We keep getting asked for a remote camera that hangs under an arena roof and runs along rails above the ice or the court. I'd like our own: a pan and tilt head on an overhead rail trolley, with the track and its drive. We'd build about 20 a year, each to order for one broadcaster or hire firm. It's a premium product, and reliability comes before price, but I don't want money tied up in tooling.

It has to carry 30 kg. The usual camera with its lens and accessories is 13 kg and 450 mm long, takes 3/8-16 screws from below, runs on 12 V, and has lens motors that clamp on 15 mm rods. Centres of mass sit 100 to 180 mm above the camera's base, and riggers get them within 50 mm of balance. Pan must go round for ever, and tilt 100 degrees each way from level. Both should do 90 degrees a second and get there in half a second. Travel is at least 2.5 m, at up to 3 m/s. Lens height should adjust by 100 mm when rigging.

The truss has two 50 mm bottom tubes, 480 mm between centres, with 6.5 m free, and it can be 2 degrees out of level. Nothing may hang more than 1.5 m below the tubes. Keep the whole rig under 110 kg with the usual camera, and the bare head under 30 kg so two riggers can lift it. There's 230 V up there, but the head itself should run on 24 V and draw no more than 280 W steady. It's all indoors. People sit underneath, so one failed fastener or wheel mustn't drop it. The desk's stop button has to halt everything, and the camera mustn't sag when it does.

# The design

**What the load asks of each axis**

The moving mass at full payload is 30 kg of camera, about 24 kg of head and 12 kg of trolley: 66 kg. With the winch rotor's share I count 79 kg.

Tilt is the hard axis. A 30 kg camera 50 mm off balance gives 30 × 9.81 × 0.05 = 15 N m. Reaching 90 degrees/s in half a second is 3.1 rad/s². With a radius of gyration of 0.2 m and some cradle, the inertia is about 1.4 kg m², so 4.4 N m more. I need 19 N m, and the 15 must hold with the power off.

**One arm or two**

A yoke would support the camera on both sides. But its second arm would add about 5 kg to a 24 kg head, leaving almost nothing under 30 kg, and would limit the camera's width. I choose a single-sided head: an upper arm on the pan axis, an elbow, a fork going down, and a tilt arm in the fork.

The price is a moment on the tilt bearings. They sit 42 mm apart, the nearer one 189 mm from the pan axis, so the payload puts 294 × 231 / 42 = 1.6 kN on that one. Two 71908 angular-contact bearings on a hollow 40 mm shaft take this. The fork sees about 353 N × 212 mm = 75 N m. Its two 8 mm plates, 82 wide with a 28 mm window, are stressed to only about 5 MPa, so stiffness matters here, not strength.

**A drive that holds without a brake**

Pan and tilt share one drive. An 80 W motor gives 0.25 N m at 3,000 rpm. A 12 to 30 tooth belt and an 80-tooth worm wheel make 200 to 1: 15 rpm, which is 90 degrees/s, and 0.25 × 200 × 0.45 = 22 N m. The worm alone would give 9 N m, which fails.

A planetary gearbox would be more efficient, but needs a brake on each axis to hold 15 N m after a stop. The single-start worm has a lead angle of 3.6 degrees, whose tangent is 0.063. Friction at rest is about 0.1, so it locks. A steel collar on the worm, reached through a window, turns the axis by hand.

The wheel runs between two carbon linings pressed with 8,100 N. It slips at 2 × 0.10 to 0.12 × 8,100 × 0.0297 = 48 to 58 N m, above the motor's 40 N m peak, so a knock slips the clutch before it strips teeth. With 0.1 mm worn off each lining it slips at 41, too near 40, so their wear has to be worked out.

Worm and shaft are 42CrMo4; the wheel is bought in bronze. The worm's carrier shifts on its screws to set the mesh.

**Turning for ever, with cables**

Endless pan rules out a cable loop. A 24-way capsule slip ring of 25 mm sits in the shaft's 26 mm bore. Tilt uses the same one, so the drives stay alike. A conduit beside the tilt arm takes 12 V, video and lens control to the tilt ring.

**Pulling the trolley**

A motor on the trolley would brake through its wheels. At a friction of 0.3, 66 kg gives 194 N, and stopping from 3 m/s takes 1.5 m, over half the run. So a fixed winch tows it by a 3 mm steel rope: 23 N m on a 50 mm radius gives about 450 N, which stops 79 kg in 0.79 m. A delay of 50 ms adds 0.15 m. Laser switches watch the last 1.9 m.

The rope loop changes length by up to 35 mm over the travel. The lower return sheave therefore rides on a sprung arm: 19.9 N/mm × 51 mm × 130 / 220 = 600 N in the rope as drawn, and 570 to 900 over the travel, always above the winch's 450 N.

**Rails and trolley**

The rails hang straight below the truss tubes, so their gauge is 480 mm. Each is a 6063 I section, 50 × 54. Half of 647 N in the middle of the longest span, 1,490 mm, bends it by about 0.9 mm. Thirteen polyurethane rollers with eccentric bushes grip both rails' lower flanges from above and below, and the near one from its sides too, without play.

**Levelling, height and balance**

Three M10 screws on an 82 mm radius set the head plumb. Spherical washers keep them straight up to 3 degrees.

The tilt arm slides 127 mm in the fork and is clamped by shoes. The cradle's upright slides 128 mm, putting the camera's seat 82 to 210 mm below the tilt axis. With the arm highest and the platform lowest, the lens rods and drives swing at a radius of about 350 mm, and pass the upper arm by only about 20 mm.

**Made from plate and bar**

At 20 a year no casting pattern pays. Housings, elbow and fork are milled from 6061; lids and many flat plates are laser-cut; discs and hub are turned. Deep pockets have 10.5 mm corners for a stiff cutter. The end box is sawn from box section. The rail is an extrusion to our own section, some 216 m a year, so it needs a die.

Motors, bearings, belts, wheels, slip rings, rollers, couplers, winch unit and supply are bought.

**Power, festoon and stop**

Mains and data come along a festoon on two gliders. A boom holds it 498 mm from the pan axis, and a push rod keeps the first glider away. A 480 W unit on the trolley makes 24 V.

The stop button opens a loop: a relay cuts the supply of both head motors and of the lens motors, and the winch's brake sets. The lens motors' 12 V passes a second contact of that relay and goes on over tilt-ring ways of its own, so the camera stays on. The controllers stay alive and keep their position.

**Assembly and service**

Clutches, worms and motors are built aside, then go into the housings. The head is closed up, the track hung, the trolley run in, and the head lifted, with its three studs, into the trolley plate. Lids uncover the belts, the tilt motor and two of the boards; the pan motor and its board are reached by taking off the end box. The clutch is set on the bench, so resetting it means stripping the drive.

**Check against the brief**

- Payload 30 kg, 50 mm off balance: 19 of 22 N m by calculation; to be tested.
- Pan endless: met. Tilt: met, 120 degrees each way.
- 90 degrees/s: met by ratio. Half a second: to be tested.
- Travel: met, 2.8 m.
- 3 m/s: missed in normal moves. The winch can do it, but at the controller's gentle 2 m/s² the run allows √(2 × 2.8) = 2.4 m/s. On the stronger rollers named below, the controller must allow 3.6 m/s²: √(3.6 × 2.5) = 3 m/s within the 2.5 m asked for, using 79 × 3.6 = 284 N.
- Lens height: met, 127 mm. Centres of mass: met, 82 to 210 mm.
- Camera screws and 15 mm rods: met, two of each. 12 V: met up to the converter's 60 W; what camera and lens motors draw together must be asked of the buyer.
- Truss: met; 50 mm couplers at 480 mm, about 5.5 m long overall, and 2 degrees take 2.9 mm at a levelling screw, which has 3.8.
- Depth: met. The tubes' underside is 915 mm above the tilt axis; with 87 of drop and 350 of swing that makes 1.35 m.
- Mass: 95 kg in all and 24 kg for the head, both estimates to be weighed.
- 24 V: met. 280 W: met by a limit in the controllers. At their steady limit both motors would take 216 W, the camera 60 and the controllers up to 12, which makes 288 W before losses. So the controllers cap the two motors' average at 280 − 72 = 208 W less losses. At a constant 90 degrees/s an off-balance tilt takes about 108 × 15 / 22 = 74 W and pan at most 108, together 182 W. That leaves 26 W, and converter and bridges lose an estimated 17, so neither need slow. Ordinary moves are to be measured.
- One failed fastener or roller: met by layout for head and trolley. A steel bond bridges studs, discs and levelling screws, two hooks close round the far rail, and a circlip backs the shaft's lock nut. Two screws hold the push rod and each of the fork's rest bars, since with one they could fall. The drum has only one, so a keeper plate hangs before it. That holds the drum, but at 50 mm wide it leaves 15 mm open on each side of the drum's 80 mm recess, where the broken screw's head or the washer could get out as the drum turns. The keeper must be 90 mm wide. A 6 mm steel rope ties the camera's handle to an M8 eye in the upright; the eye bears 300 kg, ten times the camera, and the rope more. From the hub to the upright no bond runs. Missed for the camera until its maker confirms that the handle takes the jerk of 30 kg. Missed too for smaller parts that one screw, bolt or stud holds, among them the return sheaves, the buffers and the rollers. Each such part must get a second hold: a steel lanyard, or a fixed keeper for whatever turns. Their room beside rope, rail and swinging arm has to be worked out. Not shown for the track: should a coupler's bolt beside the far rail's joint fail, the fish plate's M4 screws would have to carry the trolley. And if a tow eye fails at 3 m/s, ½ × 66 × 3² = 297 J meet a 25 J buffer: the end stop must be built to take them.
- Stop button: met for travel, which ends within 0.79 + 0.15 = 0.94 m. Pan and tilt lose their supply, but running friction is only about 0.07 against the worm's 0.063, so how far they run on has to be worked out and measured. On the camera's feed the lens motors would keep their 12 V, so theirs passes the stop relay, on tilt-ring ways apart from the camera's. They stop only if the camera's lead to the lens amplifier brings no 12 V of its own, which is to be checked. No sag: to be tested, since vibration can creep a locked worm.
- Tooling and price: not costed. The rail's die is unwanted tooling: a stock section must replace it, with its bending and roller fit worked out.

Two more weak spots. An emergency stop loads the worst roller to an estimated 890 N, above its 700 N running rating though under 1,500 at rest. The rollers must be a size rated for 1,000 N running, a tenth over that estimate. The near rail's lower ones now clear the bogie bar by only 4 mm, so bar, deck and posts must move, and the rail's new section must leave room for the wheels. And the far rail's butt joint has only a 3 mm fish plate: it aligns the ends but carries little bending, so the rail there works as two overhangs. A hanger at the joint, or a splice that carries bending, must be added and the sag there worked out.

The model that follows doesn't yet have the stronger rollers, the stock rail section they run in, the wider drum keeper, the hanger or splice at the far rail's joint, end stops for a runaway trolley, or the second holds for sheaves, buffers, rollers and the like. These hold up its release, and so do the word on the camera's handle and the check of the lens amplifier's lead.

design.py (build123d, millimetres) builds the pieces and their assembly, and ends with product, the parts list, where each made piece names the folder of its shop programs. Part 1 of 4:

FILE: design.py
"""Underslung pan and tilt camera head on a wire-towed trolley under two rails."""
import math
from collections import namedtuple
from functools import cache

from build123d import *


# ---------------------------------------------------------------- frames
# Heights count from the tilt axis, widths from the pan axis.
AXIS_HEIGHT = 255  # tilt axis above the lowest point
TRACK_ANGLE, TILT_ANGLE = 45, 18
PAN_FACE, TILT_FACE = 518, -177  # where each drive's own z = 0 lies

# ---------------------------------------------------------------- worm drive, the same for pan and tilt
# In a drive's frame z runs along the axis, away from the output flange, and x along the worm.
MODULE, WHEEL_TEETH, WORM_D = 1, 80, 16
LEAD_ANGLE = math.asin(MODULE / WORM_D)
LEAD = math.pi * MODULE / math.cos(LEAD_ANGLE)
WHEEL_R = MODULE * WHEEL_TEETH / math.cos(LEAD_ANGLE) / 2
CENTRES, MESH_Z, BACKLASH = 48.1, 34, 0.03
WHEEL_D, WHEEL_Z, WEB_TOP, WHEEL_RECESS = 83, (28, 40), 32, 70
SHAFT_D, SHAFT_BORE, SHAFT_END = 40, 26, 70.5
CIRCLIP_GROOVE, CIRCLIP_SLOT = 37.5, (67.1, 68.95)  # for a DIN 471 circlip 40 x 1.75 behind the lock nut
FLANGE_D, FLANGE_Z, FLANGE_PCD, PILOT_D = 66, (-2, 5), 54, 34
MAIN_OD, MAIN_WIDTH, MAIN_Z, MAIN_SHOULDER = 62, 12, (6, 48), 57  # bearings 71908
PRESS = 0.01  # M7 seats of the pressed outer rings
KEY_W, KEY_L, KEY_Z, KEY_FLOOR = 5, 16, 30, 17  # a small DIN 6885 key, for the thin wall
SLEEVE_D, LINING_D, LINING_T, LOBE_R, TAB_W, TAB_R = 50, 68, 1.5, 38, 6, 23  # slip clutch
PRESSURE_T, SPRING_H, CLUTCH_NUT_D, CLUTCH_NUT_H = 4, 3, 66, 5
PRESSURE_Z = WEB_TOP + LINING_T
CLUTCH_NUT_Z = PRESSURE_Z + PRESSURE_T + SPRING_H
SHIM_T = 0.3  # sets the main bearings' preload
WHEEL_ROOM, ROOM_FLOOR, PLATE_Z, PLATE_L, PLATE_W = 84, 20, (55, 61), 112, 85
HALF_DEPTH = 46  # both housings are 92 deep
CHAMBER_X, CHAMBER_HALF, CHAMBER_FLOOR = 66, 32, 11  # motor chamber
CARRIER_X, CARRIER_R, CARRIER_BACK = (-41, 55), 14, 24.5
CARRIER_HOLES, ACCESS_D = [(x, 30.5) for x in (-36.5, 38, 49.5)], 9  # the mesh is set through these from the lid's side
WORM_BEARING_X, WORM_HALF, WORM_END, JOURNAL_D = (-29, 46), 14, 121, 10  # bearings 71900, face to face
COLLAR_X, COLLAR_D, COLLAR_L = 76, 20, 24
SLOT_X, SLOT_L, SLOT_W = 89, 66, 19  # window over the hand collar
BELT_PITCH, BELT_W, BELT_TEETH, PULLEY_TEETH, BELT_CENTRES = 3, 9, 53, (30, 12), 47.22  # HTD 3M
PULLEY_X, BELT_X, MOTOR_X, BRACKET_T, MOTOR_D, MOTOR_L = 101, 115, 131, 8, 44, 100
CAP_D, CAP_H, CAP_ROOM, CAP_WEB, CAP_LID_T, CONDUIT_Z = 80, 32, 62, (75, 76.5), 3, 83
ROTOR_HOLE, PIN_HOLE, PIN_R = 12, 4.2, 10  # the slip ring's rotor and its driving pin float in the cap's web
BOARD_L, SERVO_W, RECEIVER_W, BOARD_T, STANDOFF_H = 80, 56, 72, 1.6, 8
BOARD_HOLES = [(x, y) for x in (-36, 36) for y in (-24, 24)]
SERVO_SOCKETS = {"supply": (-33, 10), "bus": (-34, -9), "motor": (12, 21), "sensors": (19, -22)}
RECEIVER_SOCKETS = {"supply": (-33, 0), "desk": (-20, -30), "converter": (-20, 29), "tilt": (0, 29), "pan": (20, 29), "tilt bus": (3, -30), "pan bus": (21, -30)}

# ---------------------------------------------------------------- upper arm, elbow and fork
ARM_X, ARM_Z, LID_T, BAY_HALF = (-110, 140), (412, 512), 3, 38
COVER_X, COVER_Z, COVER_H, COVER_WALL, EAR_Z, EAR_WASHER_T = (-96, 138), (441, 510), 21, 2.5, 434, 0.8
BOX_L, BOX_H, BOX_W, BOX_Z = 102, 120, 96, 461
BOX_WALL, BOX_RIM, BOX_BASE_T, BOX_END_T = 4, 3, 8, 13  # the wall is milled down to the rim where an end plate sits
SINK_L, SINK_W, SINK_T = 98, 70, 7
HATCH_X, HATCH_L, HATCH_W, HATCH_T = 28, 116, 44, 1.5
ELBOW_X, ELBOW_SEAM, ELBOW_ROWS = -172, -126, (426, 460, 494)
FORK_HALF, FORK_T, FORK_X, FORK_Z = 40, 8, -254, (254, 536)
APRON_X, APRON_Z, APRON_T = (-243, -181), 234, 3
WINDOW_X, WINDOW_W, WINDOW_Z, REBATE_W, SHOE_Z = -212, 28, (281, 514), 34, (368, 422)
DROP = (-87, 40)  # the tilt arm's slide in the fork
TIE_Z, OUTER_TIE_X, INNER_TIE_X, CROSSBAR_X, CROSSBAR_Z, CROSSBAR_H = (272, 392), -270, -165, -280, (255, 519), 32
SLIDE_PLAY = 0.05
GIB_HOLE = 5.2  # outer tie and crossbars shift 0.5 each way on their screws, and are set on the arm with a feeler gauge

# ---------------------------------------------------------------- tilt arm, in the tilt drive's frame
TILT_ARM_X, NECK_X, NECK_Z = (-80, 422), 135, 6
HOOD_X, HOOD_R, HOOD_WALL = (-54, 135), 18, 2
CONDUIT_D, CONDUIT_FOOT_H, CONDUIT_SCREW_Z, CONDUIT_TOP = 14, 16, 10, 430
LID_SEAMS = (73, 324)  # at the lowest drop the lid between them is clear of fork and cap

# ---------------------------------------------------------------- cradle; the lens points along -y
UPRIGHT_X, UPRIGHT_HALF, UPRIGHT_Z = (-160, -135), 30, (-181, 197)
UPRIGHT_CAP_X, UPRIGHT_CAP_T, TONGUE_T = (-163, -124), 8, 4  # the cap passes the inner tie at any drop and balance
HEEL_Z, HEEL_T = (-176, -100), 3
CRADLE_HUB_Z, CRADLE_HUB_HALF, CLAMP_T, CLAMP_TOP = (-45, 122), 45, 14, 113
GUSSET_TOP, GUSSET_T = -98, 4
BALANCE = (CRADLE_HUB_Z[1] - UPRIGHT_Z[1], CRADLE_HUB_Z[0] - GUSSET_TOP)
JUNCTION_T, JUNCTION_HALF, JUNCTION_Z = 24, 31, (-34, 103)
BEAM_END, BEAM_Z = 205, (-174, -149)
CAMERA_X, CAMERA_PLATE_Y, CAMERA_PLATE_W, CAMERA_SEAT = -14, (-140, 180), 100, -135
CAMERA_SCREW_L, CAMERA_CLIP_Z, RELIEF_W, RELIEF_DEEP = 20, 11, 16, 9  # the screws stand 6 proud, and are captive
ROD_D, ROD_X, ROD_Y, ROD_Z, BRIDGE_Y = 15, (-46, 34), (-250, 40), -161.5, -236
BARREL_D, SUPPORT_Y = 84, -130

# ---------------------------------------------------------------- mount and trolley; x runs along the rails
HUB_D, HUB_BORE, HUB_Z, HUB_FLANGE_D, HUB_FLAT, PLUG_Z = 118, 96, (513, 604), 144, 55, 562
HUB_FLOOR = 532
DISC_D, LOWER_DISC_T, TOP_DISC_Z, BOSS_D, BOSS_TOP = 200, 14, (645, 661), 108, 641
STUD_R, STUD_D, LEVEL_R, LEVEL_ANGLE, KNOB_D, KNOB_H = 86, 16, 82, 50, 30, 10
BALL_POCKET_D, BALL_POCKET, BALL_PAIR_H, LEVEL_HOLE = 26, 4, 5.7, 12.5  # for DIN 6319 spherical washers and seats M10
DECK_Z, DECK_T, DECK_HALF, DECK_HORN, DECK_Y = 735, 12, 150, -238, (-185, 209)
BOGIE_Y, ROLLER_BAR_Y, ROLLER_BAR_TOP = (-295, -155), (-231, -213), 765
NEAR_POST_W, FAR_POST_W, POST_T, POST_TOP, NEAR_POSTS, FAR_POSTS = 24, 32, 16, 803, (-105, 105), (-200, 105)
ROLLER_D, ROLLER_W, ROLLER_NECK, PILLAR_D, PILLAR_H = 32, 16, 6, 18, 25
ECCENTRIC = 0.5  # each roller is turned on its bush until it touches the rail
CATCH_X, CATCH_T, CATCH_GAP = (-176, 138), 12, 5  # hooks round the far rail, which hold the trolley if a roller fails
PUSH_D, PUSH_Z, PUSH_END = 16, 759, 420  # keeps the first glider's loop 190 outside the head's sweep
BOOM_X, BOOM_Y, BOOM_W, BOOM_EYE = (40, 510), 20, 20, 498  # the festoon hangs from here, 200 outside the head's sweep

# ---------------------------------------------------------------- track
RAIL_X, GAUGE, RAIL_Z, RAIL_W, RAIL_H = (-2250, 3150), 480, 771, 50, 54  # the ends
RAIL_FLANGE, RAIL_WEB, RAIL_HOLES = 5, 6, 17
RAIL_TOP = RAIL_Z + RAIL_H
FISH_X, FISH_Z, FISH_T, FISH_PITCH = (810, 995), (21, 45), 3, 50  # the butt joint behind the fish plate is drawn closed
HANGER_X, HANGER_D, HANGER_H, HANGER_FOOT = (-2080, -1060, 430, 1530, 2950), 22, 70, 8  # the outer two
COUPLER_BOLT_L = 18
STOP_X, STOP_L, STOP_H, BUFFER_L = (-1780, 1480), 80, 50, 40
TRAVEL = (STOP_X[0] + STOP_L / 2 + BUFFER_L + DECK_HALF, STOP_X[1] - STOP_L / 2 - BUFFER_L - DECK_HALF)
END_X, END_BEAM_W, END_BEAM_T = (RAIL_X[0] + 60, RAIL_X[1] - 60), 120, 12
WINCH_Y, WINCH_Z, WINCH_PLATE_T, ROPE_D, ROPE_PITCH_D, ROPE_Y = 85, 755, 12, 3, 100, 128
KEEPER_Z, KEEPER_W, KEEPER_T, KEEPER_FOOT_T, KEEPER_LOW = (78, 102), 50, 4, 8, 45  # 5 before the drum's rim: too narrow a gap for its washer or screw head, but the plate must be 90 wide to cover the drum's recess
SHEAVE_DROP, SHEAVE_WASHER_T = 220, 3  # the tow rope falls away to the lower sheave
# So the loop needs up to 35 mm more rope near the sheaves. The lower one gives it: its arm swings 1 degree back and 9.5 forward against a spring.
# 19.9 N/mm x 51 mm x 130 / 220 = 600 N in the rope as drawn, 570 to 900 over the travel, and always more than the winch's 450.
SWING, SWING_Z, SWING_HALF, SWING_LEVER, SWING_STOP = (-12, 6), (13.5, 28.5), 22, 130, 120
PIVOT_D, BUSH_D, SWING_PLAY = 20, 23, 0.2
COIL_D, COIL_WIRE, COIL_TURNS, COIL_FREE, COIL_L, COIL_SEAT_T, COIL_SPIGOT = 63, 7, 7, 161, 110, 8, 10
LEG_Y, LUG_Y, LUG_HALF, LUG_TOP = 20, (196, 216), 22, 33
GLIDER_X, GLIDER_L, GLIDER_DRAG = (1685, 2900), 28, (1030, 740)  # the second glider, and how far the loops drag each

# ---------------------------------------------------------------- places
X, Y, Z = Vector(1, 0, 0), Vector(0, 1, 0), Vector(0, 0, 1)
CUT = Mode.SUBTRACT


def facing(point, way, x_dir=None):
    """A place at point whose z points along way."""
    return Location(Plane(origin=point, z_dir=way, x_dir=x_dir))


def pm(half, middle=0):
    return (middle - half, middle + half)


def around(radius, z, count, first=0):
    return [(radius * math.cos(a), radius * math.sin(a), z) for a in (math.radians(first + 360 * k / count) for k in range(count))]


HEAD = Pos(0, 0, AXIS_HEIGHT)
TRACK = HEAD * Rot(0, 0, TRACK_ANGLE)
CRADLE = HEAD * Rot(TILT_ANGLE, 0, 0)
PAN = HEAD * facing((0, 0, PAN_FACE), -Z, X)
TILT = HEAD * facing((TILT_FACE, 0, 0), -X, Z)
DRIVES = [PAN, TILT]
OUTPUTS = [PAN, CRADLE * facing((TILT_FACE, 0, 0), -X, Z)]  # the shafts and what turns with them
FRONT = [1, -1]  # the side of each drive on which its worm lies
CARRIERS = [PAN * Pos(0, CENTRES, MESH_Z), TILT * Pos(0, -CENTRES, MESH_Z) * Rot(180, 0, 0)]
WORMS = [c * facing((0, 0, 0), X, Y) for c in CARRIERS]
MOTORS = [d * facing((MOTOR_X, side * (CENTRES - BELT_CENTRES), MESH_Z), -X, Z) for d, side in zip(DRIVES, FRONT)]
BOX_X = (ARM_X[1], ARM_X[1] + BOX_L)
BOX_FLOOR = BOX_Z - BOX_H / 2
BOARD_FLOORS = [HEAD * Pos((sum(BOX_X) + BOX_BASE_T - BOX_END_T) / 2, 0, BOX_FLOOR + BOX_WALL), TILT * Pos(281, 0, CHAMBER_FLOOR) * Rot(0, 0, 180), HEAD * Pos(94, 0, ARM_Z[0] + LID_T)]
BOARDS = [f * Pos(0, 0, STANDOFF_H) for f in BOARD_FLOORS]
CONVERTER = HEAD * Pos(-72, 0, ARM_Z[0] + LID_T)
SINKS = [HEAD * facing((BOX_X[1], 0, BOX_Z), X, Z), HEAD * facing((OUTER_TIE_X, 0, sum(TIE_Z) / 2), -X, Z)]
ARM_OUTER = TILT_FACE - PLATE_Z[1] - LID_T  # the tilt arm's outboard face
CONDUIT_X = TILT_FACE - CONDUIT_Z
CROSSBARS = [HEAD * Pos(0, 0, z) for z in CROSSBAR_Z]
REST_BARS = [c * facing((CROSSBAR_X, 0, -6), -X, Y) for c in CROSSBARS]
SHOES = [HEAD * facing((WINDOW_X, s * (FORK_HALF + FORK_T), sum(SHOE_Z) / 2), s * Y, Z) for s in (-1, 1)]
PORTS = [TRACK * facing((0, -HUB_FLAT, PLUG_Z), -Y, Z), TRACK * facing((-HUB_FLAT, 0, PLUG_Z), -X, Z)]
STUDS = [HEAD * Pos(p) for p in around(STUD_R, TOP_DISC_Z[1], 3)]
LEVELLERS = [HEAD * Pos(p) for p in around(LEVEL_R, TOP_DISC_Z[1], 3, LEVEL_ANGLE)]
LEVEL_RISE, TOP_DISC_T = BALL_PAIR_H - BALL_POCKET, TOP_DISC_Z[1] - TOP_DISC_Z[0]
BALL_SEATS = [p * facing((0, 0, z), way) for z, way in ((-BALL_POCKET, Z), (BALL_POCKET - TOP_DISC_T, -Z)) for p in LEVELLERS]
JUNCTION_X = UPRIGHT_X[1] + CLAMP_T
SOCKETS = [CRADLE * facing((JUNCTION_X + 11, y, z), way) for y, z, way in ((-JUNCTION_HALF, 80, -Y), (0, JUNCTION_Z[0], -Z), (-JUNCTION_HALF, -10, -Y))]
CAMERA = CRADLE * Pos(CAMERA_X, 0, 0)
CAMERA_EYE = CRADLE * facing((UPRIGHT_X[1], 16, -123.5), X, Z)  # holds the camera's bond, clear of the cradle's plugs at any balance
SIDE_BOX, LENS_BOX = CRADLE * Pos(99, 0, BEAM_Z[1]), CRADLE * Pos(177, 0, BEAM_Z[1])
NEAR, FAR = -GAUGE / 2, GAUGE / 2
AXLE_Z = RAIL_Z + RAIL_FLANGE + ROLLER_D / 2
POST_Y = (NEAR - RAIL_W / 2 - 4, FAR - RAIL_W / 2 - ROLLER_NECK)  # the faces that carry the wheels
NEAR_POST_PLACES = [TRACK * Pos(x, POST_Y[0], DECK_Z) for x in NEAR_POSTS]
FAR_POST_PLACES = [TRACK * Pos(x, POST_Y[1], DECK_Z + DECK_T) for x in FAR_POSTS]
GUIDE_OFF = RAIL_W / 2 + ROLLER_D / 2
PILLARS = [TRACK * Pos(s * x, NEAR + side * GUIDE_OFF, DECK_Z) for x, side in ((45, -1), (125, 1)) for s in (-1, 1)]
WHEELS = [TRACK * facing((x, y, AXLE_Z), Y, X) for xs, y in zip((NEAR_POSTS, FAR_POSTS), POST_Y) for x in xs]
GUIDES = [p * Pos(0, 0, PILLAR_H) for p in PILLARS]
RETAINER_Z = RAIL_Z - ROLLER_D / 2
NEAR_RETAINERS = [TRACK * facing((x, ROLLER_BAR_Y[0], RETAINER_Z), -Y, X) for x in (-85, 0, 85)]
FAR_RETAINERS = [TRACK * facing((x, POST_Y[1], RETAINER_Z), Y, X) for x in FAR_POSTS]
ROLLER_STUDS = WHEELS + GUIDES + NEAR_RETAINERS + FAR_RETAINERS
ROLLERS = [p * Pos(ECCENTRIC, 0, 0) for p in ROLLER_STUDS]
DECK_TOP = DECK_Z + DECK_T
CATCHES = [TRACK * Pos(x, FAR, RAIL_Z) for x in CATCH_X]
PUSH_ROD = TRACK * facing((CATCH_X[1] + CATCH_T, FAR, PUSH_Z), X, Y)
PUSH_L = PUSH_END - CATCH_X[1] - CATCH_T
SUPPLY = TRACK * Pos(-60, -65, DECK_Z + DECK_T)
TOW_EYES = [TRACK * facing(p, -Z, X) for p in ((-205, 172, DECK_Z), (115, 172, DECK_Z), (135, -250, DECK_Z - DECK_T))]
BOND_EYES = [TRACK * facing((-60, 60, DECK_Z), -Z, X), TRACK * Rot(0, 0, 15) * Pos(0, 35, HUB_FLOOR)]  # a steel rope between them bridges studs, discs and levelling screws; the lower one
GLIDERS = [TRACK * Pos(x, FAR, RAIL_Z) for x in GLIDER_X]
SMALL_EYES = [HEAD * facing((-142, 0, ARM_Z[0]), -Z, X), HEAD * facing((BOX_X[1] - BOX_END_T / 2, 0, BOX_FLOOR), -Z, X), *[g * facing((0, 0, -14), -Z, Y) for g in GLIDERS],
              TRACK * facing((BOOM_EYE, BOOM_Y, DECK_TOP), -Z, X)]
RAILS = [TRACK * Pos(0, y, RAIL_Z) for y in (NEAR, FAR)]
HANGERS = [r * Pos(x, 0, RAIL_H) for r in RAILS for x in HANGER_X]
END_BEAMS = [TRACK * Pos(x, 0, RAIL_TOP) for x in END_X]
SHEAVE, WINCH = [TRACK * facing((x, WINCH_Y, WINCH_Z), Y, X) for x in END_X]
SHEAVES = [SHEAVE * Pos(0, 0, SWING_PLAY), SHEAVE * Pos(0, SHEAVE_DROP, 0)]
COIL = SHEAVE * facing((-SWING_LEVER, LEG_Y + COIL_SEAT_T, sum(SWING_Z) / 2), Y, X)
COIL_SEATS = [COIL, COIL * facing((0, 0, COIL_L), -Z, X)]
TENSION_NUT = COIL * Pos(0, 0, COIL_L + COIL_SEAT_T)
BONDS = [TRACK * Pos(-50, -140, DECK_Z + DECK_T) * Rot(0, 0, 180), END_BEAMS[1] * Pos(30, -120, END_BEAM_T)]  # earthing points
TAG_T = 0.8
STOPS = [RAILS[0] * Pos(x, 0, 0) for x in STOP_X]
BUFFERS = [s * facing((way * STOP_L / 2, 12, -21), way * X) for s, way in zip(STOPS, (1, -1))]
END_SWITCHES = [s * facing((0, -RAIL_W / 2, -STOP_H / 2), -Y, X) for s in STOPS]
LOOM_L, LOOM_W, LOOM_T = 24, 20, 9  # the slip rings' leads end in these plugs; their crimped contacts go in after the loom is threaded
LOOM_PLUGS = [TRACK * facing((-44.5, 0, HUB_FLOOR + LOOM_W / 2), X, Y), TILT * Pos(-17, 0, CAP_WEB[1]) * Rot(0, 0, 90), CRADLE * facing((JUNCTION_X + JUNCTION_T - 3, 8, 38), -X, Z)]

# ---------------------------------------------------------------- screws
PITCH = {2.5: 0.45, 3: 0.5, 4: 0.7, 5: 0.8, 6: 1, 8: 1.25, 10: 1.5, 12: 1.75}
CLEARANCE = {2.5: 2.9, 3: 3.4, 4: 4.5, 5: 5.5, 6: 6.6, 8: 9, 10: 11, 12: 13.5}
SOCKET_HEAD = {2.5: 4.5, 3: 5.5, 4: 7, 5: 8.5, 6: 10, 8: 13, 10: 16, 12: 18}
HEX_KEY = {2.5: 2, 3: 2.5, 4: 3, 5: 4, 6: 5, 8: 6, 10: 8, 12: 10}
CAP, BUTTON, SUNK, SET, HEX = "ISO4762", "ISO7380", "ISO10642", "ISO4026", "ISO4017"
FLANGED = "flanged button head screw"
# grip: from under the head to the mouth of the thread; sunk: depth of the counterbore
# Screws that are not for setting go in with threadlocker, and so do the roller studs and the preload plugs.
Screws = namedtuple("Screws", "kind d length grip places sunk finish", defaults=(0, "black steel"))
BRIGHT = "stainless steel"


def row(frames, points, way=Z):
    return [f * facing(p, way) for f in (frames if isinstance(frames, list) else [frames]) for p in points]


def both_sides(frame, half, points):
    """Places on the front and on the back face, at (x, z)."""
    return [frame * facing((x, s * half, z), s * Y) for s in (-1, 1) for x, z in points]


FORK_FACE = FORK_HALF + FORK_T
SCREWS = {
    # both drives
    "Flange screw": Screws(CAP, 6, 12, 5.5, row(OUTPUTS, around(FLANGE_PCD / 2, FLANGE_Z[0] - 5.5, 6), -Z), 10),
    "Plate screw": Screws(SUNK, 5, 16, 6, row(DRIVES, [(x, y, PLATE_Z[1]) for x in (-47, 47) for y in (-17, 17)])),
    "Ring screw": Screws(BUTTON, 3, 10, 2, row(OUTPUTS, around(16, SHAFT_END + 2, 3, 60))),
    "Cap screw": Screws(CAP, 3, 40, 35, row(DRIVES, around(35.5, PLATE_Z[1] + CAP_H + CAP_LID_T, 4, 45)), finish=BRIGHT),
    "Carrier screw": Screws(CAP, 5, 40, 2 * CARRIER_R, [d * Pos(x, s * y, MESH_Z + CARRIER_R) for d, s in zip(DRIVES, FRONT) for x, y in CARRIER_HOLES]),
    "Switch screw": Screws(CAP, 3, 12, 8, row(DRIVES, [(x, 0, ROOM_FLOOR - 8) for x in (48, 60)], -Z), 12),
    "Motor screw": Screws(CAP, 4, 10, 3.8, row(MOTORS, around(16, 3.8, 4, 45)), 4.2),
    "Bracket screw": Screws(CAP, 4, 12, 5, row(MOTORS, [(NECK_Z - MESH_Z, y, BRACKET_T / 2) for y in (-20, 20)], -X)),
    "Collar screw": Screws(SET, 5, 5, 0, row(WORMS, [(JOURNAL_D / 2 + 4.5, 0, COLLAR_X + 17)], X)),
    "Clutch nut screw": Screws(SET, 2.5, 8, 0, row(OUTPUTS, [(-CLUTCH_NUT_D / 2, 0, CLUTCH_NUT_Z + CLUTCH_NUT_H / 2)], -X)),
    "Standoff screw": Screws(SUNK, 3, 6, LID_T, row(BOARD_FLOORS[2], [(x, y, -LID_T) for x, y in BOARD_HOLES], -Z)),
    "Box standoff screw": Screws(SUNK, 3, 8, BOX_WALL, row(BOARD_FLOORS[0], [(x, y, -BOX_WALL) for x, y in BOARD_HOLES], -Z)),
    "Neck standoff screw": Screws(SUNK, 3, 8, 5, row(BOARD_FLOORS[1], [(x, y, -5) for x, y in BOARD_HOLES], -Z)),
    "Board screw": Screws(CAP, 3, 5, BOARD_T, row(BOARDS, [(x, y, BOARD_T) for x, y in BOARD_HOLES])),
    "Converter screw": Screws(SUNK, 3, 8, LID_T, row(CONVERTER, [(0, y, -LID_T) for y in (-20, 20)], -Z)),
    # upper arm
    "Pan lid screw": Screws(SUNK, 3, 10, LID_T, row(HEAD, [(x, y, ARM_Z[0]) for x in (-85, 75, 125) for y in (-42, 42)], -Z), finish=BRIGHT),
    "Hatch screw": Screws(BUTTON, 3, 5, HATCH_T, row(HEAD, [(HATCH_X + x, 0, ARM_Z[0] - HATCH_T) for x in (-52, 52)], -Z), finish=BRIGHT),
    "Cover screw": Screws(BUTTON, 3, 8, COVER_WALL + EAR_WASHER_T, row(HEAD, [(x, -HALF_DEPTH - COVER_WALL - EAR_WASHER_T, EAR_Z) for x in (-40, 0, 40)], -Y), finish=BRIGHT),
    "Earth screw": Screws(BUTTON, 4, 6, 0, row(HEAD, [(133, -HALF_DEPTH, 430)], -Y), finish=BRIGHT),  # a spare point, with no lead: the head runs on 24 V
    "Box base screw": Screws(CAP, 4, 16, BOX_BASE_T, row(HEAD, [(BOX_X[0] + BOX_BASE_T, y, z) for y in (-39, 39) for z in (470, 500)], X)),
    "Box screw": Screws(SUNK, 3, 10, BOX_RIM, [HEAD * facing((x, y, BOX_Z + s * BOX_H / 2), s * Z) for x in (BOX_X[0] + 4.5, BOX_X[1] - BOX_END_T / 2) for s in (-1, 1) for y in (-30, 30)]),
    "Sink screw": Screws(BUTTON, 3, 12, SINK_T, row(SINKS, [(x, y, SINK_T) for x in (-42, -14, 14, 42) for y in (-29, 29)])),
    "Spigot screw": Screws(BUTTON, 5, 16, 8, both_sides(HEAD, HALF_DEPTH, [(ARM_X[0] + 6, z) for z in ELBOW_ROWS]), finish="zinc steel"),
    "Gusset screw": Screws(SUNK, 5, 16, 7, both_sides(HEAD, FORK_FACE - 1, [(-144, z) for z in ELBOW_ROWS])),
    "Seam screw": Screws(SUNK, 5, 16, 6, both_sides(HEAD, FORK_FACE - 2, [(-118, z) for z in ELBOW_ROWS])),
    # fork and tilt arm
    "Tie screw": Screws(SUNK, 4, 16, FORK_T, both_sides(HEAD, FORK_FACE, [(-178, z) for z in (TIE_Z[0] + 7, TIE_Z[1] - 7)])),
    "Outer tie screw": Screws(CAP, 4, 12, 3.8, both_sides(HEAD, FORK_HALF + 3.8, [(-247.5, z) for z in (TIE_Z[0] + 7, TIE_Z[1] - 7)]), 4.2),
    "Crossbar screw": Screws(CAP, 4, 12, 3.8, both_sides(HEAD, FORK_HALF + 3.8, [(-247.5, z + dz) for z in CROSSBAR_Z for dz in (-8, 8)]), 4.2),
    "Foot screw": Screws(CAP, 4, 12, 6, [b * Pos(y, 0, 6) for b in REST_BARS for y in (-28, 28)], 10),
    "Shoe bolt": Screws(BUTTON, 10, 20, FORK_T, [s * Pos(12, 0, 0) for s in SHOES], finish=BRIGHT),
    "Shoe screw": Screws(BUTTON, 5, 16, FORK_T, [s * Pos(-10, 0, 0) for s in SHOES]),
    "Clamp bolt": Screws(FLANGED, 8, 10, 2 - SLIDE_PLAY, both_sides(HEAD, FORK_HALF - SLIDE_PLAY + 10, [(WINDOW_X, 266)]), finish=BRIGHT),
    "Tilt lid screw": Screws(SUNK, 3, 10, LID_T - 0.2, row(TILT, [(x, s * y, PLATE_Z[1] + LID_T - 0.2) for x, y in ((-65, 42), (64, 39), (82, 39), (165, 36), (315, 36), (333, 36), (395, 36)) for s in (-1, 1)]), 0.2),
    "Hood screw": Screws(CAP, 3, 12, 6, row(CARRIERS[1], [(x, HALF_DEPTH - CENTRES + 6, z) for x in (HOOD_X[0] + 4, HOOD_X[1] - 4) for z in (-14, 14)], Y), finish=BRIGHT),
    "Conduit screw": Screws(SET, 3, 4, 0, row(HEAD, [(CONDUIT_X - CONDUIT_D / 2 - 4, 0, CAP_D / 2 + CONDUIT_SCREW_Z)], -X)),
    "End plug screw": Screws(BUTTON, 3, 14, 8, both_sides(TILT, HALF_DEPTH, [(TILT_ARM_X[0] + 4, z) for z in (12, 52)]), finish=BRIGHT),
    # cradle
    "Balance screw": Screws(CAP, 6, 40, 28.5, row(CRADLE, [(JUNCTION_X - 6.5, y, z) for y in (-38, 38) for z in (-32, 100)], X), 6.5),
    "Junction screw": Screws(CAP, 3, 30, JUNCTION_T, row(CRADLE, [(JUNCTION_X + JUNCTION_T, y, z) for y in (-26.5, 26.5) for z in (JUNCTION_Z[0] + 4.5, JUNCTION_Z[1] - 4.5)], X)),
    "Upright cap screw": Screws(SUNK, 5, 16, UPRIGHT_CAP_T, row(CRADLE, [(sum(UPRIGHT_X) / 2, y, UPRIGHT_Z[1] + UPRIGHT_CAP_T) for y in (-18, 18)])),
    "Tongue screw": Screws(BUTTON, 3, 10, TONGUE_T, both_sides(CRADLE, UPRIGHT_HALF + TONGUE_T, [(sum(UPRIGHT_X) / 2, UPRIGHT_Z[1] - UPRIGHT_CAP_T / 2)]), finish=BRIGHT),
    "Heel screw": Screws(SUNK, 4, 12, HEEL_T, row(CRADLE, [(UPRIGHT_X[0] - HEEL_T, 0, z) for z in (HEEL_Z[0] + 14, HEEL_Z[1] - 14)], -X), finish=BRIGHT),
    "Corner screw": Screws(BUTTON, 6, 14, GUSSET_T, both_sides(CRADLE, UPRIGHT_HALF + GUSSET_T, [(-145, -110), (-145, -137), (-145, -164), (-118, -164), (-91, -164)]), finish="zinc steel"),
    "Platform screw": Screws(CAP, 6, 20, 7.5, row(CAMERA, [(x, y, BEAM_Z[1] + 7.5) for x in (-16, 16) for y in (-18, 18)]), 6.5),
    "Beam end screw": Screws(CAP, 5, 20, 12, row(CRADLE, [(BEAM_END + 12, y, ROD_Z) for y in (-18, 18)], X), 7),
    "Rod screw": Screws(SET, 5, 5, 0, row(CRADLE, [(x, y, ROD_Z - ROD_D / 2 - 5) for y in (0, BRIDGE_Y) for x in ROD_X], -Z)),
    "Support screw": Screws(CAP, 5, 16, 8, row(CAMERA, [(x, SUPPORT_Y, CAMERA_SEAT - 8) for x in (-22, 22)], -Z), 6),
    "Accessory screw": Screws(CAP, 5, 14, 7, row([SIDE_BOX, LENS_BOX], [(0, y, -7) for y in (-13, 13)], -Z)),
    "Lead bracket screw": Screws(BUTTON, 4, 10, 4, row(CRADLE, [(x, -UPRIGHT_HALF - 4, -156) for x in (122, 155)], -Y), finish=BRIGHT),
    # mount and trolley
    "Hub screw": Screws(CAP, 5, 20, 10, row(TRACK, around(66, HUB_Z[1] - 10, 8, 22.5), -Z), finish="zinc steel"),
    "Port screw": Screws(BUTTON, 3, 8, 3, row(PORTS, [(x, y, 3) for x in (-15, 15) for y in (-15, 15)]) + row(PORTS[1], [(0, y, 3) for y in (-15, 15)]), finish=BRIGHT),
    "Hub rim screw": Screws(BUTTON, 3, 6, 0, [TRACK * facing(p, (p[0], p[1], 0)) for p in around(HUB_D / 2, 528, 8, 22.5)], finish=BRIGHT),  # spare points for cable clips
    "Bogie screw": Screws(CAP, 8, 16, 4, row(TRACK, [(x, -170, DECK_Z - 4) for x in (-110, -37, 37, 110)], -Z), 8, "zinc steel"),
    "Roller bar screw": Screws(CAP, 6, 16, 5.5, row(TRACK, [(x, sum(ROLLER_BAR_Y) / 2, DECK_Z - 5.5) for x in (-130, -42, 42, 130)], -Z), 6.5, "zinc steel"),
    "Post screw": Screws(CAP, 6, 25, DECK_T, [p for places, width in ((NEAR_POST_PLACES, NEAR_POST_W), (FAR_POST_PLACES, FAR_POST_W))
                                              for p in row(places, [(x, -POST_T / 2, -DECK_T) for x in pm(width / 2 - 6)], -Z)], finish="zinc steel"),
    "Catch screw": Screws(CAP, 6, 25, DECK_T, row(CATCHES, [(CATCH_T / 2, y, DECK_Z - RAIL_Z) for y in (-68, -44)], -Z), finish="zinc steel"),
    "Push rod screw": Screws(CAP, 4, 25, CATCH_T, row(PUSH_ROD, [(x, 0, -CATCH_T) for x in (-4, 4)], -Z), finish="zinc steel"),
    "Boom screw": Screws(CAP, 6, 25, DECK_T, row(TRACK, [(x, BOOM_Y, DECK_Z) for x in (60, 130)], -Z), finish="zinc steel"),
    "Pillar screw": Screws(CAP, 8, 12, 4, row(PILLARS, [(0, 0, -4)], -Z), 8, "zinc steel"),
    "Supply screw": Screws(CAP, 5, 20, DECK_T, row(SUPPLY, [(x, y, -DECK_T) for x in (-75, 90) for y in (-40, 40)], -Z), finish="zinc steel"),
    # track
    "Hanger bolt": Screws(CAP, 6, 22, HANGER_FOOT + RAIL_FLANGE, row(HANGERS, [(0, s * RAIL_HOLES, HANGER_FOOT) for s in (-1, 1)]), finish="zinc steel"),
    "Beam bolt": Screws(CAP, 6, 25, END_BEAM_T + RAIL_FLANGE, row(END_BEAMS, [(s * 40, y + s * RAIL_HOLES, END_BEAM_T) for y in (NEAR, FAR) for s in (-1, 1)]), finish="zinc steel"),
    "Fish plate screw": Screws(SUNK, 4, 8, FISH_T, row(RAILS[1], [(sum(FISH_X) / 2 + (k - 1.5) * FISH_PITCH, -RAIL_WEB / 2 - FISH_T, sum(FISH_Z) / 2) for k in range(4)], -Y), finish=BRIGHT),
    "Stop bolt": Screws(CAP, 6, 40, 27 + RAIL_FLANGE, row(STOPS, [(0, s * RAIL_HOLES, -27) for s in (-1, 1)], -Z), STOP_H - 27, "zinc steel"),
    "End switch screw": Screws(CAP, 4, 20, 14, row(END_SWITCHES, [(x, 0, 14) for x in (-12, 12)]), finish="zinc steel"),
    "Winch plate screw": Screws(CAP, 8, 30, END_BEAM_T, row(END_BEAMS, [(x, WINCH_Y + WINCH_PLATE_T / 2, END_BEAM_T) for x in (-45, 0, 45)]), finish="zinc steel"),
    "Winch screw": Screws(CAP, 8, 16, 4, row(WINCH, around(50, 4, 4, 45)), 8, "zinc steel"),
    "Drum screw": Screws(CAP, 8, 25, 8, row(WINCH, [(0, 0, 68)]), finish="zinc steel"),
    "Keeper screw": Screws(CAP, 5, 16, KEEPER_FOOT_T, row(WINCH, [(x, WINCH_Z - RAIL_TOP + KEEPER_FOOT_T, 92) for x in (-15, 15)], Y), finish="zinc steel"),
    "Sheave bolt": Screws(CAP, 12, 80, 56 + SWING_PLAY + SHEAVE_WASHER_T, row(SHEAVES[0], [(0, 0, 56)]), finish="zinc steel"),
    "Swing bolt": Screws(CAP, 12, 65, 56 - SWING_Z[0] + SHEAVE_WASHER_T, row(SHEAVES[1], [(0, 0, 56)]), finish="zinc steel"),
    "Swing stop screw": Screws(CAP, 8, 12, 0, [SHEAVE * Rot(0, 0, a) * Pos(s * (SWING_HALF + SOCKET_HEAD[8] / 2), SWING_STOP, WINCH_PLATE_T) for a, s in zip(SWING, (1, -1))], finish="zinc steel"),
    "Spring seat screw": Screws(CAP, 8, 35, COIL_SEAT_T + COIL_SPIGOT, row(COIL, [(0, 0, COIL_SPIGOT)]), finish="zinc steel"),
    "Lug screw": Screws(CAP, 6, 25, WINCH_PLATE_T, row(SHEAVE, [(x, sum(LUG_Y) / 2, 0) for x in pm(13, -SWING_LEVER)], -Z), finish="zinc steel"),
    "Tension screw": Screws(HEX, 8, 90, 0, row(SHEAVE, [(-SWING_LEVER, LUG_Y[1], sum(SWING_Z) / 2)], Y), finish="zinc steel"),
    "Bonding screw": Screws(CAP, 5, 10, TAG_T, row(BONDS, [(0, 0, TAG_T)]), finish="zinc steel"),
}


def nuts_of(name):
    """Where the nuts of these bolts lie, their z away from the work."""
    return [p * facing((0, 0, -SCREWS[name].grip), -Z, Y) for p in SCREWS[name].places]


# ---------------------------------------------------------------- features
def block(x, y, z, r=0, along=Z, mode=Mode.ADD):
    """A box between the given limits; its edges along one axis are rounded by r."""
    middle = Vector(sum(x), sum(y), sum(z)) / 2
    dx, dy, dz = (abs(b - a) for a, b in (x, y, z))
    across, w, h, deep = (X, dx, dy, dz) if along == Z else (X, dx, dz, dy) if along == Y else (Y, dy, dz, dx)
    with BuildSketch(Plane(origin=middle - along * deep / 2, x_dir=across, z_dir=along)) as outline:
        RectangleRounded(w, h, r) if r else Rectangle(w, h)
    extrude(outline.sketch, amount=deep, dir=along, mode=mode)


def prism(points, limits, along=Z, r=0, mode=Mode.ADD):
    """A polygon in the other two axes, extruded between limits along one axis."""
    low, high = sorted(limits)
    plane = {0: Plane.YZ.offset(low), 1: Plane.XZ.offset(-low), 2: Plane.XY.offset(low)}[[X, Y, Z].index(along)]
    with BuildSketch(plane) as outline:
        Polygon(*points, align=None)
        if r:
            fillet(outline.vertices(), r)
    extrude(outline.sketch, amount=high - low, dir=along, mode=mode)


def slot(place, length, width, depth, mode=CUT):
    """A round-ended slot along the place's x, from its face down."""
    with BuildSketch(Plane(place)) as outline:
        SlotOverall(length, width)
    extrude(outline.sketch, amount=depth, dir=-Plane(place).z_dir, mode=mode)


def spun(profile, places=(Location(),), mode=Mode.ADD):
    """A profile of (radius, z), revolved about z at each place."""
    with BuildPart(mode=Mode.PRIVATE) as solid:
        with BuildSketch(Plane.XZ):
            Polygon(*profile, align=None)
        revolve(axis=Axis.Z)
    if places:
        with Locations(*places):
            add(solid.part, mode=mode)


def tube(outer, inner, z0, z1, edge=0):
    """The profile of a disc or ring, with its outer edges chamfered."""
    r = outer / 2
    rim = [(r - edge, z0), (r, z0 + edge), (r, z1 - edge), (r - edge, z1)] if edge else [(r, z0), (r, z1)]
    return [(inner / 2, z0), *rim, (inner / 2, z1)]


def bore(places, d, z0, z1):
    spun(tube(d, 0, z0, z1), places, CUT)


def tap(places, d, depth, pitch=None, drilled=None):
    """Tapped holes from each place down, with the tap drill's run-out below."""
    pitch = pitch or PITCH[d]
    core, floor = (d - pitch) / 2, -(drilled or depth + 2 * pitch)
    spun([(0, 0), (0, floor), (core, floor), (core, -depth), (d / 2, -depth), (d / 2, 0)], places, CUT)


def local(frame, places):
    return [frame.inverse() * p for p in places]


def clearance_for(frame, *names, pick=slice(None), d=None):
    """Clearance holes, counterbores and countersinks for these screws in the piece that lies at frame."""
    for s in (SCREWS[n] for n in names):
        r, head = (d or CLEARANCE[s.d]) / 2, SOCKET_HEAD[s.d] / 2 + 0.5
        top = [(r, r - 1.12 * s.d), (1.12 * s.d + s.sunk, s.sunk), (0, s.sunk)] if s.kind == SUNK else [(r, 0), (head, 0), (head, s.sunk), (0, s.sunk)] if s.sunk else [(r, 0), (0, 0)]
        spun([(0, -s.grip), (r, -s.grip), *top], local(frame, s.places[pick]), CUT)


def threads_for(frame, *names, pick=slice(None), through=None):
    """Tapped holes for these screws: blind, 1.6 pitches past the tip, or through a wall of that thickness."""
    for s in (SCREWS[n] for n in names):
        mouths = [p * Pos(0, 0, -s.grip) for p in local(frame, s.places[pick])]
        bore(mouths, s.d, -through, 0) if through else tap(mouths, s.d, s.length - s.grip + 1.6 * PITCH[s.d])


def plain(*profiles):
    """A piece that is nothing but revolved profiles."""
    with BuildPart() as piece:
        for profile in profiles:
            spun(profile)
    return piece.part


def hexagon(flats, z0, z1, mode=Mode.ADD):
    with BuildSketch(Plane.XY.offset(z0)) as outline:
        RegularPolygon(flats / 2, 6, major_radius=False)
    extrude(outline.sketch, amount=z1 - z0, mode=mode)


# ---------------------------------------------------------------- drive: shaft, clutch and wheel
SEAT_R, NUT_Z = SHAFT_D / 2, MAIN_Z[1] + MAIN_WIDTH
SHAFT = [(SHAFT_BORE / 2 + 0.5, FLANGE_Z[0] - 3), (PILOT_D / 2 - 0.51, FLANGE_Z[0] - 3), (PILOT_D / 2 - 0.01, FLANGE_Z[0] - 2.5), (PILOT_D / 2 - 0.01, FLANGE_Z[0]),
         *tube(FLANGE_D, 0, *FLANGE_Z, 0.5)[1:-1], (23, FLANGE_Z[1]), (23, MAIN_Z[0]), (SEAT_R, MAIN_Z[0]), (SEAT_R, NUT_Z - 2), (SEAT_R - 1.2, NUT_Z - 2), (SEAT_R - 1.2, NUT_Z + 1),
         (SEAT_R, NUT_Z + 1), *tube(CIRCLIP_GROOVE, SHAFT_D, *CIRCLIP_SLOT), (SEAT_R, SHAFT_END - 0.5), (SEAT_R - 0.5, SHAFT_END), (SHAFT_BORE / 2, SHAFT_END), (SHAFT_BORE / 2, FLANGE_Z[0] - 2.5)]
DOWELS = [o * Pos(around(FLANGE_PCD / 2, FLANGE_Z[0], 1, 30)[0]) for o in OUTPUTS]
KEY_PLACE = facing((SEAT_R, 0, KEY_Z), X, Z)


def make_axis_shaft():
    with BuildPart() as shaft:
        spun(SHAFT)
        slot(KEY_PLACE, KEY_L, KEY_W, SEAT_R - KEY_FLOOR)
        threads_for(PAN, "Flange screw", pick=slice(6), through=FLANGE_Z[1] - FLANGE_Z[0])
        threads_for(PAN, "Ring screw", pick=slice(3))
        bore(local(PAN, DOWELS[:1]), 4, 0, FLANGE_Z[1] - FLANGE_Z[0])
    return shaft.part


# The clutch runs in the worm's grease, and slips at 2 faces x 0.10 to 0.12 x 8100 N x 29.7 mm = 48 to 58 N m; with 0.1 worn off each lining, at 41 or more.
LINING_Z = (WHEEL_Z[0] - LINING_T, WEB_TOP)
SLEEVE_Z, SLEEVE_R = (MAIN_Z[0] + MAIN_WIDTH, MAIN_Z[1] - SHIM_T), SLEEVE_D / 2
SLEEVE = [(SEAT_R + 0.52, SLEEVE_Z[0]), (24, SLEEVE_Z[0]), (24, LINING_Z[0] - 4), (LOBE_R, LINING_Z[0] - 4), (LOBE_R, LINING_Z[0]), (SLEEVE_R, LINING_Z[0]),
          (SLEEVE_R, SLEEVE_Z[1] - 2), (24, SLEEVE_Z[1] - 1), (24, SLEEVE_Z[1]), (SEAT_R + 0.02, SLEEVE_Z[1]), (SEAT_R + 0.02, SLEEVE_Z[0] + 0.5)]
KEYWAY_TOP = KEY_FLOOR + KEY_W + 0.3


def make_clutch_sleeve():
    with BuildPart() as sleeve:
        spun(SLEEVE)
        with BuildSketch(Plane.XY.offset(LINING_Z[0] - 4)):  # half of the flange stays proud, as the lobe that the home switch reads
            Circle(LOBE_R + 1)
            Circle(LINING_D / 2, mode=CUT)
            with Locations((0, LOBE_R)):
                Rectangle(LINING_D, 2 * LOBE_R, mode=CUT)
        extrude(amount=4, mode=CUT)
        block((0, KEYWAY_TOP), pm(KEY_W / 2), SLEEVE_Z, mode=CUT)
        for s in (-1, 1):
            slot(facing((0, s * TAB_R, SLEEVE_Z[1]), -s * Y, Z), 2 * (SLEEVE_Z[1] - WEB_TOP + 2), TAB_W, 3)
    return sleeve.part


def make_pressure_plate():
    with BuildPart() as plate:
        spun(tube(LINING_D, SLEEVE_D + 0.4, 0, PRESSURE_T))
        for s in (-1, 1):  # the tabs run in the sleeve's slots
            block(pm(TAB_W / 2 - 0.15), (s * (TAB_R + 0.3), s * (SLEEVE_R + 1)), (0, PRESSURE_T))
    return plate.part


def make_clutch_nut():
    with BuildPart() as nut:
        spun(tube(CLUTCH_NUT_D, SLEEVE_D, 0, CLUTCH_NUT_H, 0.5))
        bore([Pos(p) for p in around(29, 0, 4, 45)], 3.5, 0, CLUTCH_NUT_H)  # for a pin spanner
        bore([facing((0, 0, CLUTCH_NUT_H / 2), -X)], 2.5, SLEEVE_R - 1, CLUTCH_NUT_D / 2)
    return nut.part


def bearing_seat(d, mouth, floor, shoulder):
    """The seat of a main bearing, with its lead-in and shoulder."""
    lead = mouth + math.copysign(0.5, floor - mouth)
    spun([(0, mouth), (d / 2 + 0.5, mouth), (d / 2, lead), (d / 2, floor), (MAIN_SHOULDER / 2, floor), (MAIN_SHOULDER / 2, shoulder), (0, shoulder)], mode=CUT)


def make_bearing_plate():
    with BuildPart() as plate:
        block(pm(PLATE_L / 2), pm(PLATE_W / 2), PLATE_Z, 12)
        spun(tube(WHEEL_ROOM - 0.08, 0, MAIN_Z[1] - 2, PLATE_Z[0]))
        bearing_seat(MAIN_OD, PLATE_Z[1], MAIN_Z[1], MAIN_Z[1] - 2)
        clearance_for(PAN, "Plate screw", pick=slice(4))
        threads_for(PAN, "Cap screw", pick=slice(4))
        bore([Pos(x, s * y, 0) for x, y in CARRIER_HOLES for s in FRONT], ACCESS_D, *PLATE_Z)
    return plate.part


CAP_Z = (PLATE_Z[1], PLATE_Z[1] + CAP_H)
RING_CAP = [(CAP_ROOM / 2, CAP_Z[0]), *tube(CAP_D, 0, *CAP_Z, 0.5)[1:-1], (CAP_ROOM / 2, CAP_Z[1]), (CAP_ROOM / 2, CAP_WEB[1]), (ROTOR_HOLE / 2, CAP_WEB[1]), (ROTOR_HOLE / 2, CAP_WEB[0]), (CAP_ROOM / 2, CAP_WEB[0])]
RING_PIN = Pos(0, -PIN_R, 0)


def make_ring_cap():
    with BuildPart() as cap:
        spun(RING_CAP)
        clearance_for(PAN, "Cap screw", pick=slice(4))
        bore([RING_PIN], PIN_HOLE, *CAP_WEB)  # takes the slip ring's driving pin
        bore([facing((0, 0, CONDUIT_Z), X)], 12, CAP_ROOM / 2 - 2, CAP_D / 2)
    return cap.part


def make_cap_lid():
    with BuildPart() as lid:
        spun(tube(CAP_D, 0, CAP_Z[1], CAP_Z[1] + CAP_LID_T))
        clearance_for(PAN, "Cap screw", pick=slice(4))
    return lid.part


# ---------------------------------------------------------------- drive: worm and motor
def worm_blank(stock=0):
    """The turned profile; stock is left on the journals for grinding."""
    j, (a, b) = JOURNAL_D / 2 + stock, WORM_BEARING_X
    return [(0, a), (j - 0.5, a), (j, a + 0.5), (j, a + 6), (6.5, a + 6), (6.5, -WORM_HALF), (WORM_D / 2 + MODULE, -WORM_HALF), (WORM_D / 2 + MODULE, WORM_HALF), (6.5, WORM_HALF),
            (6.5, b), (j, b), (j, WORM_END - 0.5), (j - 0.5, WORM_END), (0, WORM_END)]


WORM_ROOT = WORM_D / 2 - 1.25 * MODULE


def worm_gap(r):
    """Half the width of the worm's groove at a radius."""
    return LEAD / 4 + (r - WORM_D / 2) * math.tan(math.radians(20))


def worm_flat(shaft):
    """The flat for the set screws."""
    with BuildPart() as worm:
        add(shaft)
        block((JOURNAL_D / 2 - 0.5, JOURNAL_D), pm(JOURNAL_D), (COLLAR_X + 10, PULLEY_X + 9), mode=CUT)
    return worm.part


def make_worm():
    # The hardened flanks are polished, not ground
    out, first = WORM_D / 2 + MODULE + 0.3, -5.5 * LEAD
    with BuildPart(mode=Mode.PRIVATE) as turn:
        with BuildSketch(Plane.XZ):
            Polygon((WORM_ROOT, -worm_gap(WORM_ROOT)), (out, -worm_gap(out)), (out, worm_gap(out)), (WORM_ROOT, worm_gap(WORM_ROOT)), align=None)
        sweep(path=Edge.make_helix(LEAD, LEAD, WORM_D / 2), is_frenet=True)
    with BuildPart() as worm:
        spun(worm_blank())
        for k in range(11):
            with Locations((0, 0, first + k * LEAD)):
                add(turn.part, mode=CUT)
    return worm_flat(worm.part)


def make_worm_carrier():
    with BuildPart() as carrier:
        block(CARRIER_X, (-CARRIER_BACK, 0), pm(CARRIER_R))
        spun(tube(2 * CARRIER_R, 0, *CARRIER_X), [facing((0, 0, 0), X, -Y)])
        bore([Pos(0, -CENTRES, 0)], WHEEL_ROOM, *pm(CARRIER_R))  # room for the wheel
        block(pm(22), (-CARRIER_BACK, -4), pm(CARRIER_R), 4.2, mode=CUT)
        end = [facing((CARRIER_X[0], 0, 0), -X, Y)]
        tap(end, 24, 8.5, pitch=1)
        bore(end, 22, CARRIER_X[0] - WORM_BEARING_X[1] - 6, 0)  # both outer rings slide in, and the plug clamps them
        bore(end, 18, CARRIER_X[0] - CARRIER_X[1], 0)
        clearance_for(CARRIERS[0], "Carrier screw", pick=slice(3), d=6.2)  # wide, to set the mesh
        bore([facing((0, 0, 0), Y)], 3.5, 0, CARRIER_R)  # the worm is greased through here
    return carrier.part


PLUG_FACE = WORM_BEARING_X[0]
PRELOAD_PLUG = [(0, PLUG_FACE - 11.5), (11.3, PLUG_FACE - 11.5), (12, PLUG_FACE - 10.8), (12, PLUG_FACE - 5.7), (11.3, PLUG_FACE - 5), (10.9, PLUG_FACE - 5), (10.9, PLUG_FACE), (9, PLUG_FACE), (9, PLUG_FACE - 2), (0, PLUG_FACE - 2)]

def make_preload_plug():
    with BuildPart() as plug:
        spun(PRELOAD_PLUG)
        bore([Pos(x, 0, PLUG_FACE - 11.5) for x in (-7, 7)], 3.5, 0, 4)  # for a pin spanner
    return plug.part


HAND_COLLAR = tube(COLLAR_D, JOURNAL_D + 0.03, COLLAR_X, COLLAR_X + COLLAR_L, 1)
WORM_SLEEVE = [(JOURNAL_D / 2 + 0.1, WORM_BEARING_X[1] + 6), (6.5, WORM_BEARING_X[1] + 6), (6.5, CARRIER_X[1] + 1), *tube(COLLAR_D, JOURNAL_D + 0.2, CARRIER_X[1] + 1, COLLAR_X, 0.5)[1:]]


def make_worm_sleeve():
    """Fills the window beside the collar, so that no finger gets in to the belt's nips."""
    return plain(WORM_SLEEVE)


def make_hand_collar():
    with BuildPart() as collar:
        spun(HAND_COLLAR)
        bore([facing((0, 0, COLLAR_X + 17), X)], 5, 0, COLLAR_D / 2)
    return collar.part


def make_motor_bracket():
    with BuildPart() as bracket:
        block(pm(MESH_Z - CHAMBER_FLOOR), pm(26), (0, BRACKET_T), 2)
        bore([Location()], 20, 0, BRACKET_T)
        clearance_for(MOTORS[0], "Motor screw", pick=slice(4))
        threads_for(MOTORS[0], "Bracket screw", pick=slice(2))
    return bracket.part


def drive_room(k, face):
    """What both housings have: seats, wheel room, worm window and screw holes. face: z of the outer face."""
    frame, side = DRIVES[k], FRONT[k]
    half = lambda name: slice(k * len(SCREWS[name].places) // 2, (k + 1) * len(SCREWS[name].places) // 2)
    bearing_seat(MAIN_OD - PRESS, MAIN_Z[0], MAIN_Z[0] + MAIN_WIDTH, ROOM_FLOOR)
    bore([Location()], WHEEL_ROOM, ROOM_FLOOR, PLATE_Z[0])
    block((0, CHAMBER_X + 12), pm(11), (ROOM_FLOOR, PLATE_Z[1]), mode=CUT)  # way for the home switch
    block((CARRIER_X[0] - 4.5, 62), (side * (CENTRES - CARRIER_BACK - 0.6), side * HALF_DEPTH), (ROOM_FLOOR, MESH_Z + CARRIER_R + 0.3), 4.2, Y, CUT)
    block((53, MOTOR_X - 7), (side * (CHAMBER_HALF - 9), side * HALF_DEPTH), (ROOM_FLOOR, MESH_Z + CARRIER_R + 0.3), 4.2, Y, CUT)
    block((PULLEY_X - 6, MOTOR_X - 7), (side * (CHAMBER_HALF - 1), side * HALF_DEPTH), pm(16, MESH_Z), 4.2, Y, CUT)  # the belt passes here
    threads_for(frame, "Plate screw", pick=half("Plate screw"))
    threads_for(frame, "Carrier screw", pick=half("Carrier screw"), through=ROOM_FLOOR - face)
    bore([Pos(x, side * y, 0) for x, y in CARRIER_HOLES], ACCESS_D, MESH_Z, PLATE_Z[0])
    clearance_for(frame, "Switch screw", pick=half("Switch screw"))
    for p in local(frame, SCREWS["Bracket screw"].places[half("Bracket screw")]):  # slots, to tension the belt
        slot(facing(p.position, -Z, Y), 8, 4.5, CHAMBER_FLOOR - NECK_Z)
        if face < NECK_Z:
            slot(facing(p.position, Z, Y), 11.5, 8, NECK_Z - face)


# ---------------------------------------------------------------- upper arm
PAN_Z = (PAN_FACE - ARM_Z[1], PAN_FACE - ARM_Z[0] - LID_T)  # the pan housing, in its drive's frame
DEEP_R = 10.5  # corners of deep pockets


def make_pan_housing():
    with BuildPart() as housing:
        block(ARM_X, pm(HALF_DEPTH), PAN_Z)
        block(ARM_X, pm(BAY_HALF), (PLATE_Z[0], PAN_Z[1]), mode=CUT)
        block(pm(PLATE_L / 2 + 1), pm(PLATE_W / 2 + 0.2), (PLATE_Z[0], PAN_Z[1]), DEEP_R, mode=CUT)
        block((CHAMBER_X, ARM_X[1] + 20), pm(CHAMBER_HALF), (CHAMBER_FLOOR, PAN_Z[1]), DEEP_R, mode=CUT)
        block((ARM_X[0] - 20, -58), pm(BAY_HALF), (CHAMBER_FLOOR, PAN_Z[1]), DEEP_R, mode=CUT)
        drive_room(0, PAN_Z[0])
        threads_for(PAN, "Pan lid screw", "Box base screw")
        threads_for(PAN, "Cover screw", "Earth screw", through=HALF_DEPTH - BAY_HALF)
        clearance_for(PAN, "Spigot screw")
    return housing.part


def make_pan_lid():
    with BuildPart() as lid:
        block(ARM_X, pm(HALF_DEPTH), (ARM_Z[0], ARM_Z[0] + LID_T), 1)
        block(pm(44, HATCH_X), pm(14), (ARM_Z[0], ARM_Z[0] + LID_T), 6, mode=CUT)
        clearance_for(HEAD, "Pan lid screw", "Converter screw", "Standoff screw")
        threads_for(HEAD, "Hatch screw", through=LID_T)
    return lid.part


def make_hatch():
    with BuildPart() as hatch:
        block(pm(HATCH_L / 2, HATCH_X), pm(HATCH_W / 2), (ARM_Z[0] - HATCH_T, ARM_Z[0]), 4)
        clearance_for(HEAD, "Hatch screw")
    return hatch.part


COVER_FRONT = -HALF_DEPTH - COVER_H


def make_pan_cover():
    inside = lambda limits: (limits[0] + COVER_WALL, limits[1] - COVER_WALL)
    with BuildPart() as cover:
        block(COVER_X, (COVER_FRONT, -HALF_DEPTH), COVER_Z, 3, Y)
        for p in local(HEAD, SCREWS["Cover screw"].places):
            block(pm(6.5, p.position.X), (-HALF_DEPTH - COVER_WALL, -HALF_DEPTH), (EAR_Z - 6.5, COVER_Z[0] + 8), 6, Y)
        fillet([e for e in cover.edges().filter_by(Axis.Y) if e.length < 3 and abs(e.center().Z - COVER_Z[0]) < 0.01], 3.2)
        block(inside(COVER_X), (COVER_FRONT + COVER_WALL, -HALF_DEPTH), inside(COVER_Z), 6.5, Y, CUT)
        slot(facing((SLOT_X, COVER_FRONT, PAN_FACE - MESH_Z), -Y, X), SLOT_L, SLOT_W, COVER_WALL)
        clearance_for(HEAD, "Cover screw")
    return cover.part


def make_label(length, width):
    with BuildPart() as label:
        block(pm(length / 2), pm(width / 2), (0, 0.8), 2)
    return label.part


def make_arm_label():
    return make_label(116, 46)


def make_fork_label():
    return make_label(180, 24)


def make_cradle_label():
    return make_label(70, 14)


BOX_R, BOX_SEAT_R, BOX_PLAY = 5, 3.5, 0.05


def box_section():
    with BuildPart() as box:
        block(BOX_X, pm(BOX_W / 2), pm(BOX_H / 2, BOX_Z), BOX_R, X)
        block(BOX_X, pm(BOX_W / 2 - BOX_WALL), pm(BOX_H / 2 - BOX_WALL, BOX_Z), BOX_R - BOX_WALL, X, CUT)
    return box.part


def make_end_box():
    with BuildPart() as box:
        add(box_section())
        for x in ((BOX_X[0], BOX_X[0] + BOX_BASE_T), (BOX_X[1] - BOX_END_T, BOX_X[1])):  # seats of the end plates
            block(x, pm(BOX_W / 2 - BOX_RIM), pm(BOX_H / 2 - BOX_RIM, BOX_Z), BOX_SEAT_R, X, CUT)
        clearance_for(HEAD, "Box screw", "Box standoff screw")
        bore(local(HEAD, SMALL_EYES[1:2]), 5.5, -BOX_RIM, 0)
    return box.part


def box_wall(x, thickness):
    block((x, x + thickness), pm(BOX_W / 2 - BOX_RIM - 2 * BOX_PLAY), pm(BOX_H / 2 - BOX_RIM - BOX_PLAY, BOX_Z), BOX_SEAT_R + 0.5, X)


def make_box_base():
    with BuildPart() as base:
        box_wall(BOX_X[0], BOX_BASE_T)
        block(pm(20, BOX_X[0]), pm(28), (420, 509), 12, X, CUT)  # motor and leads pass here
        clearance_for(HEAD, "Box base screw")
        threads_for(HEAD, "Box screw", pick=slice(4))
    return base.part


def make_box_end():
    with BuildPart() as end:
        box_wall(BOX_X[1] - BOX_END_T, BOX_END_T)
        block(pm(20, BOX_X[1]), pm(24), (425, 507), 12, X, CUT)  # the motor ends here
        threads_for(HEAD, "Box screw", pick=slice(4, 8))
        threads_for(HEAD, "Sink screw", pick=slice(8))
        tap(local(HEAD, [SMALL_EYES[1] * Pos(0, 0, -BOX_RIM)]), 5, 8.5)
    return end.part
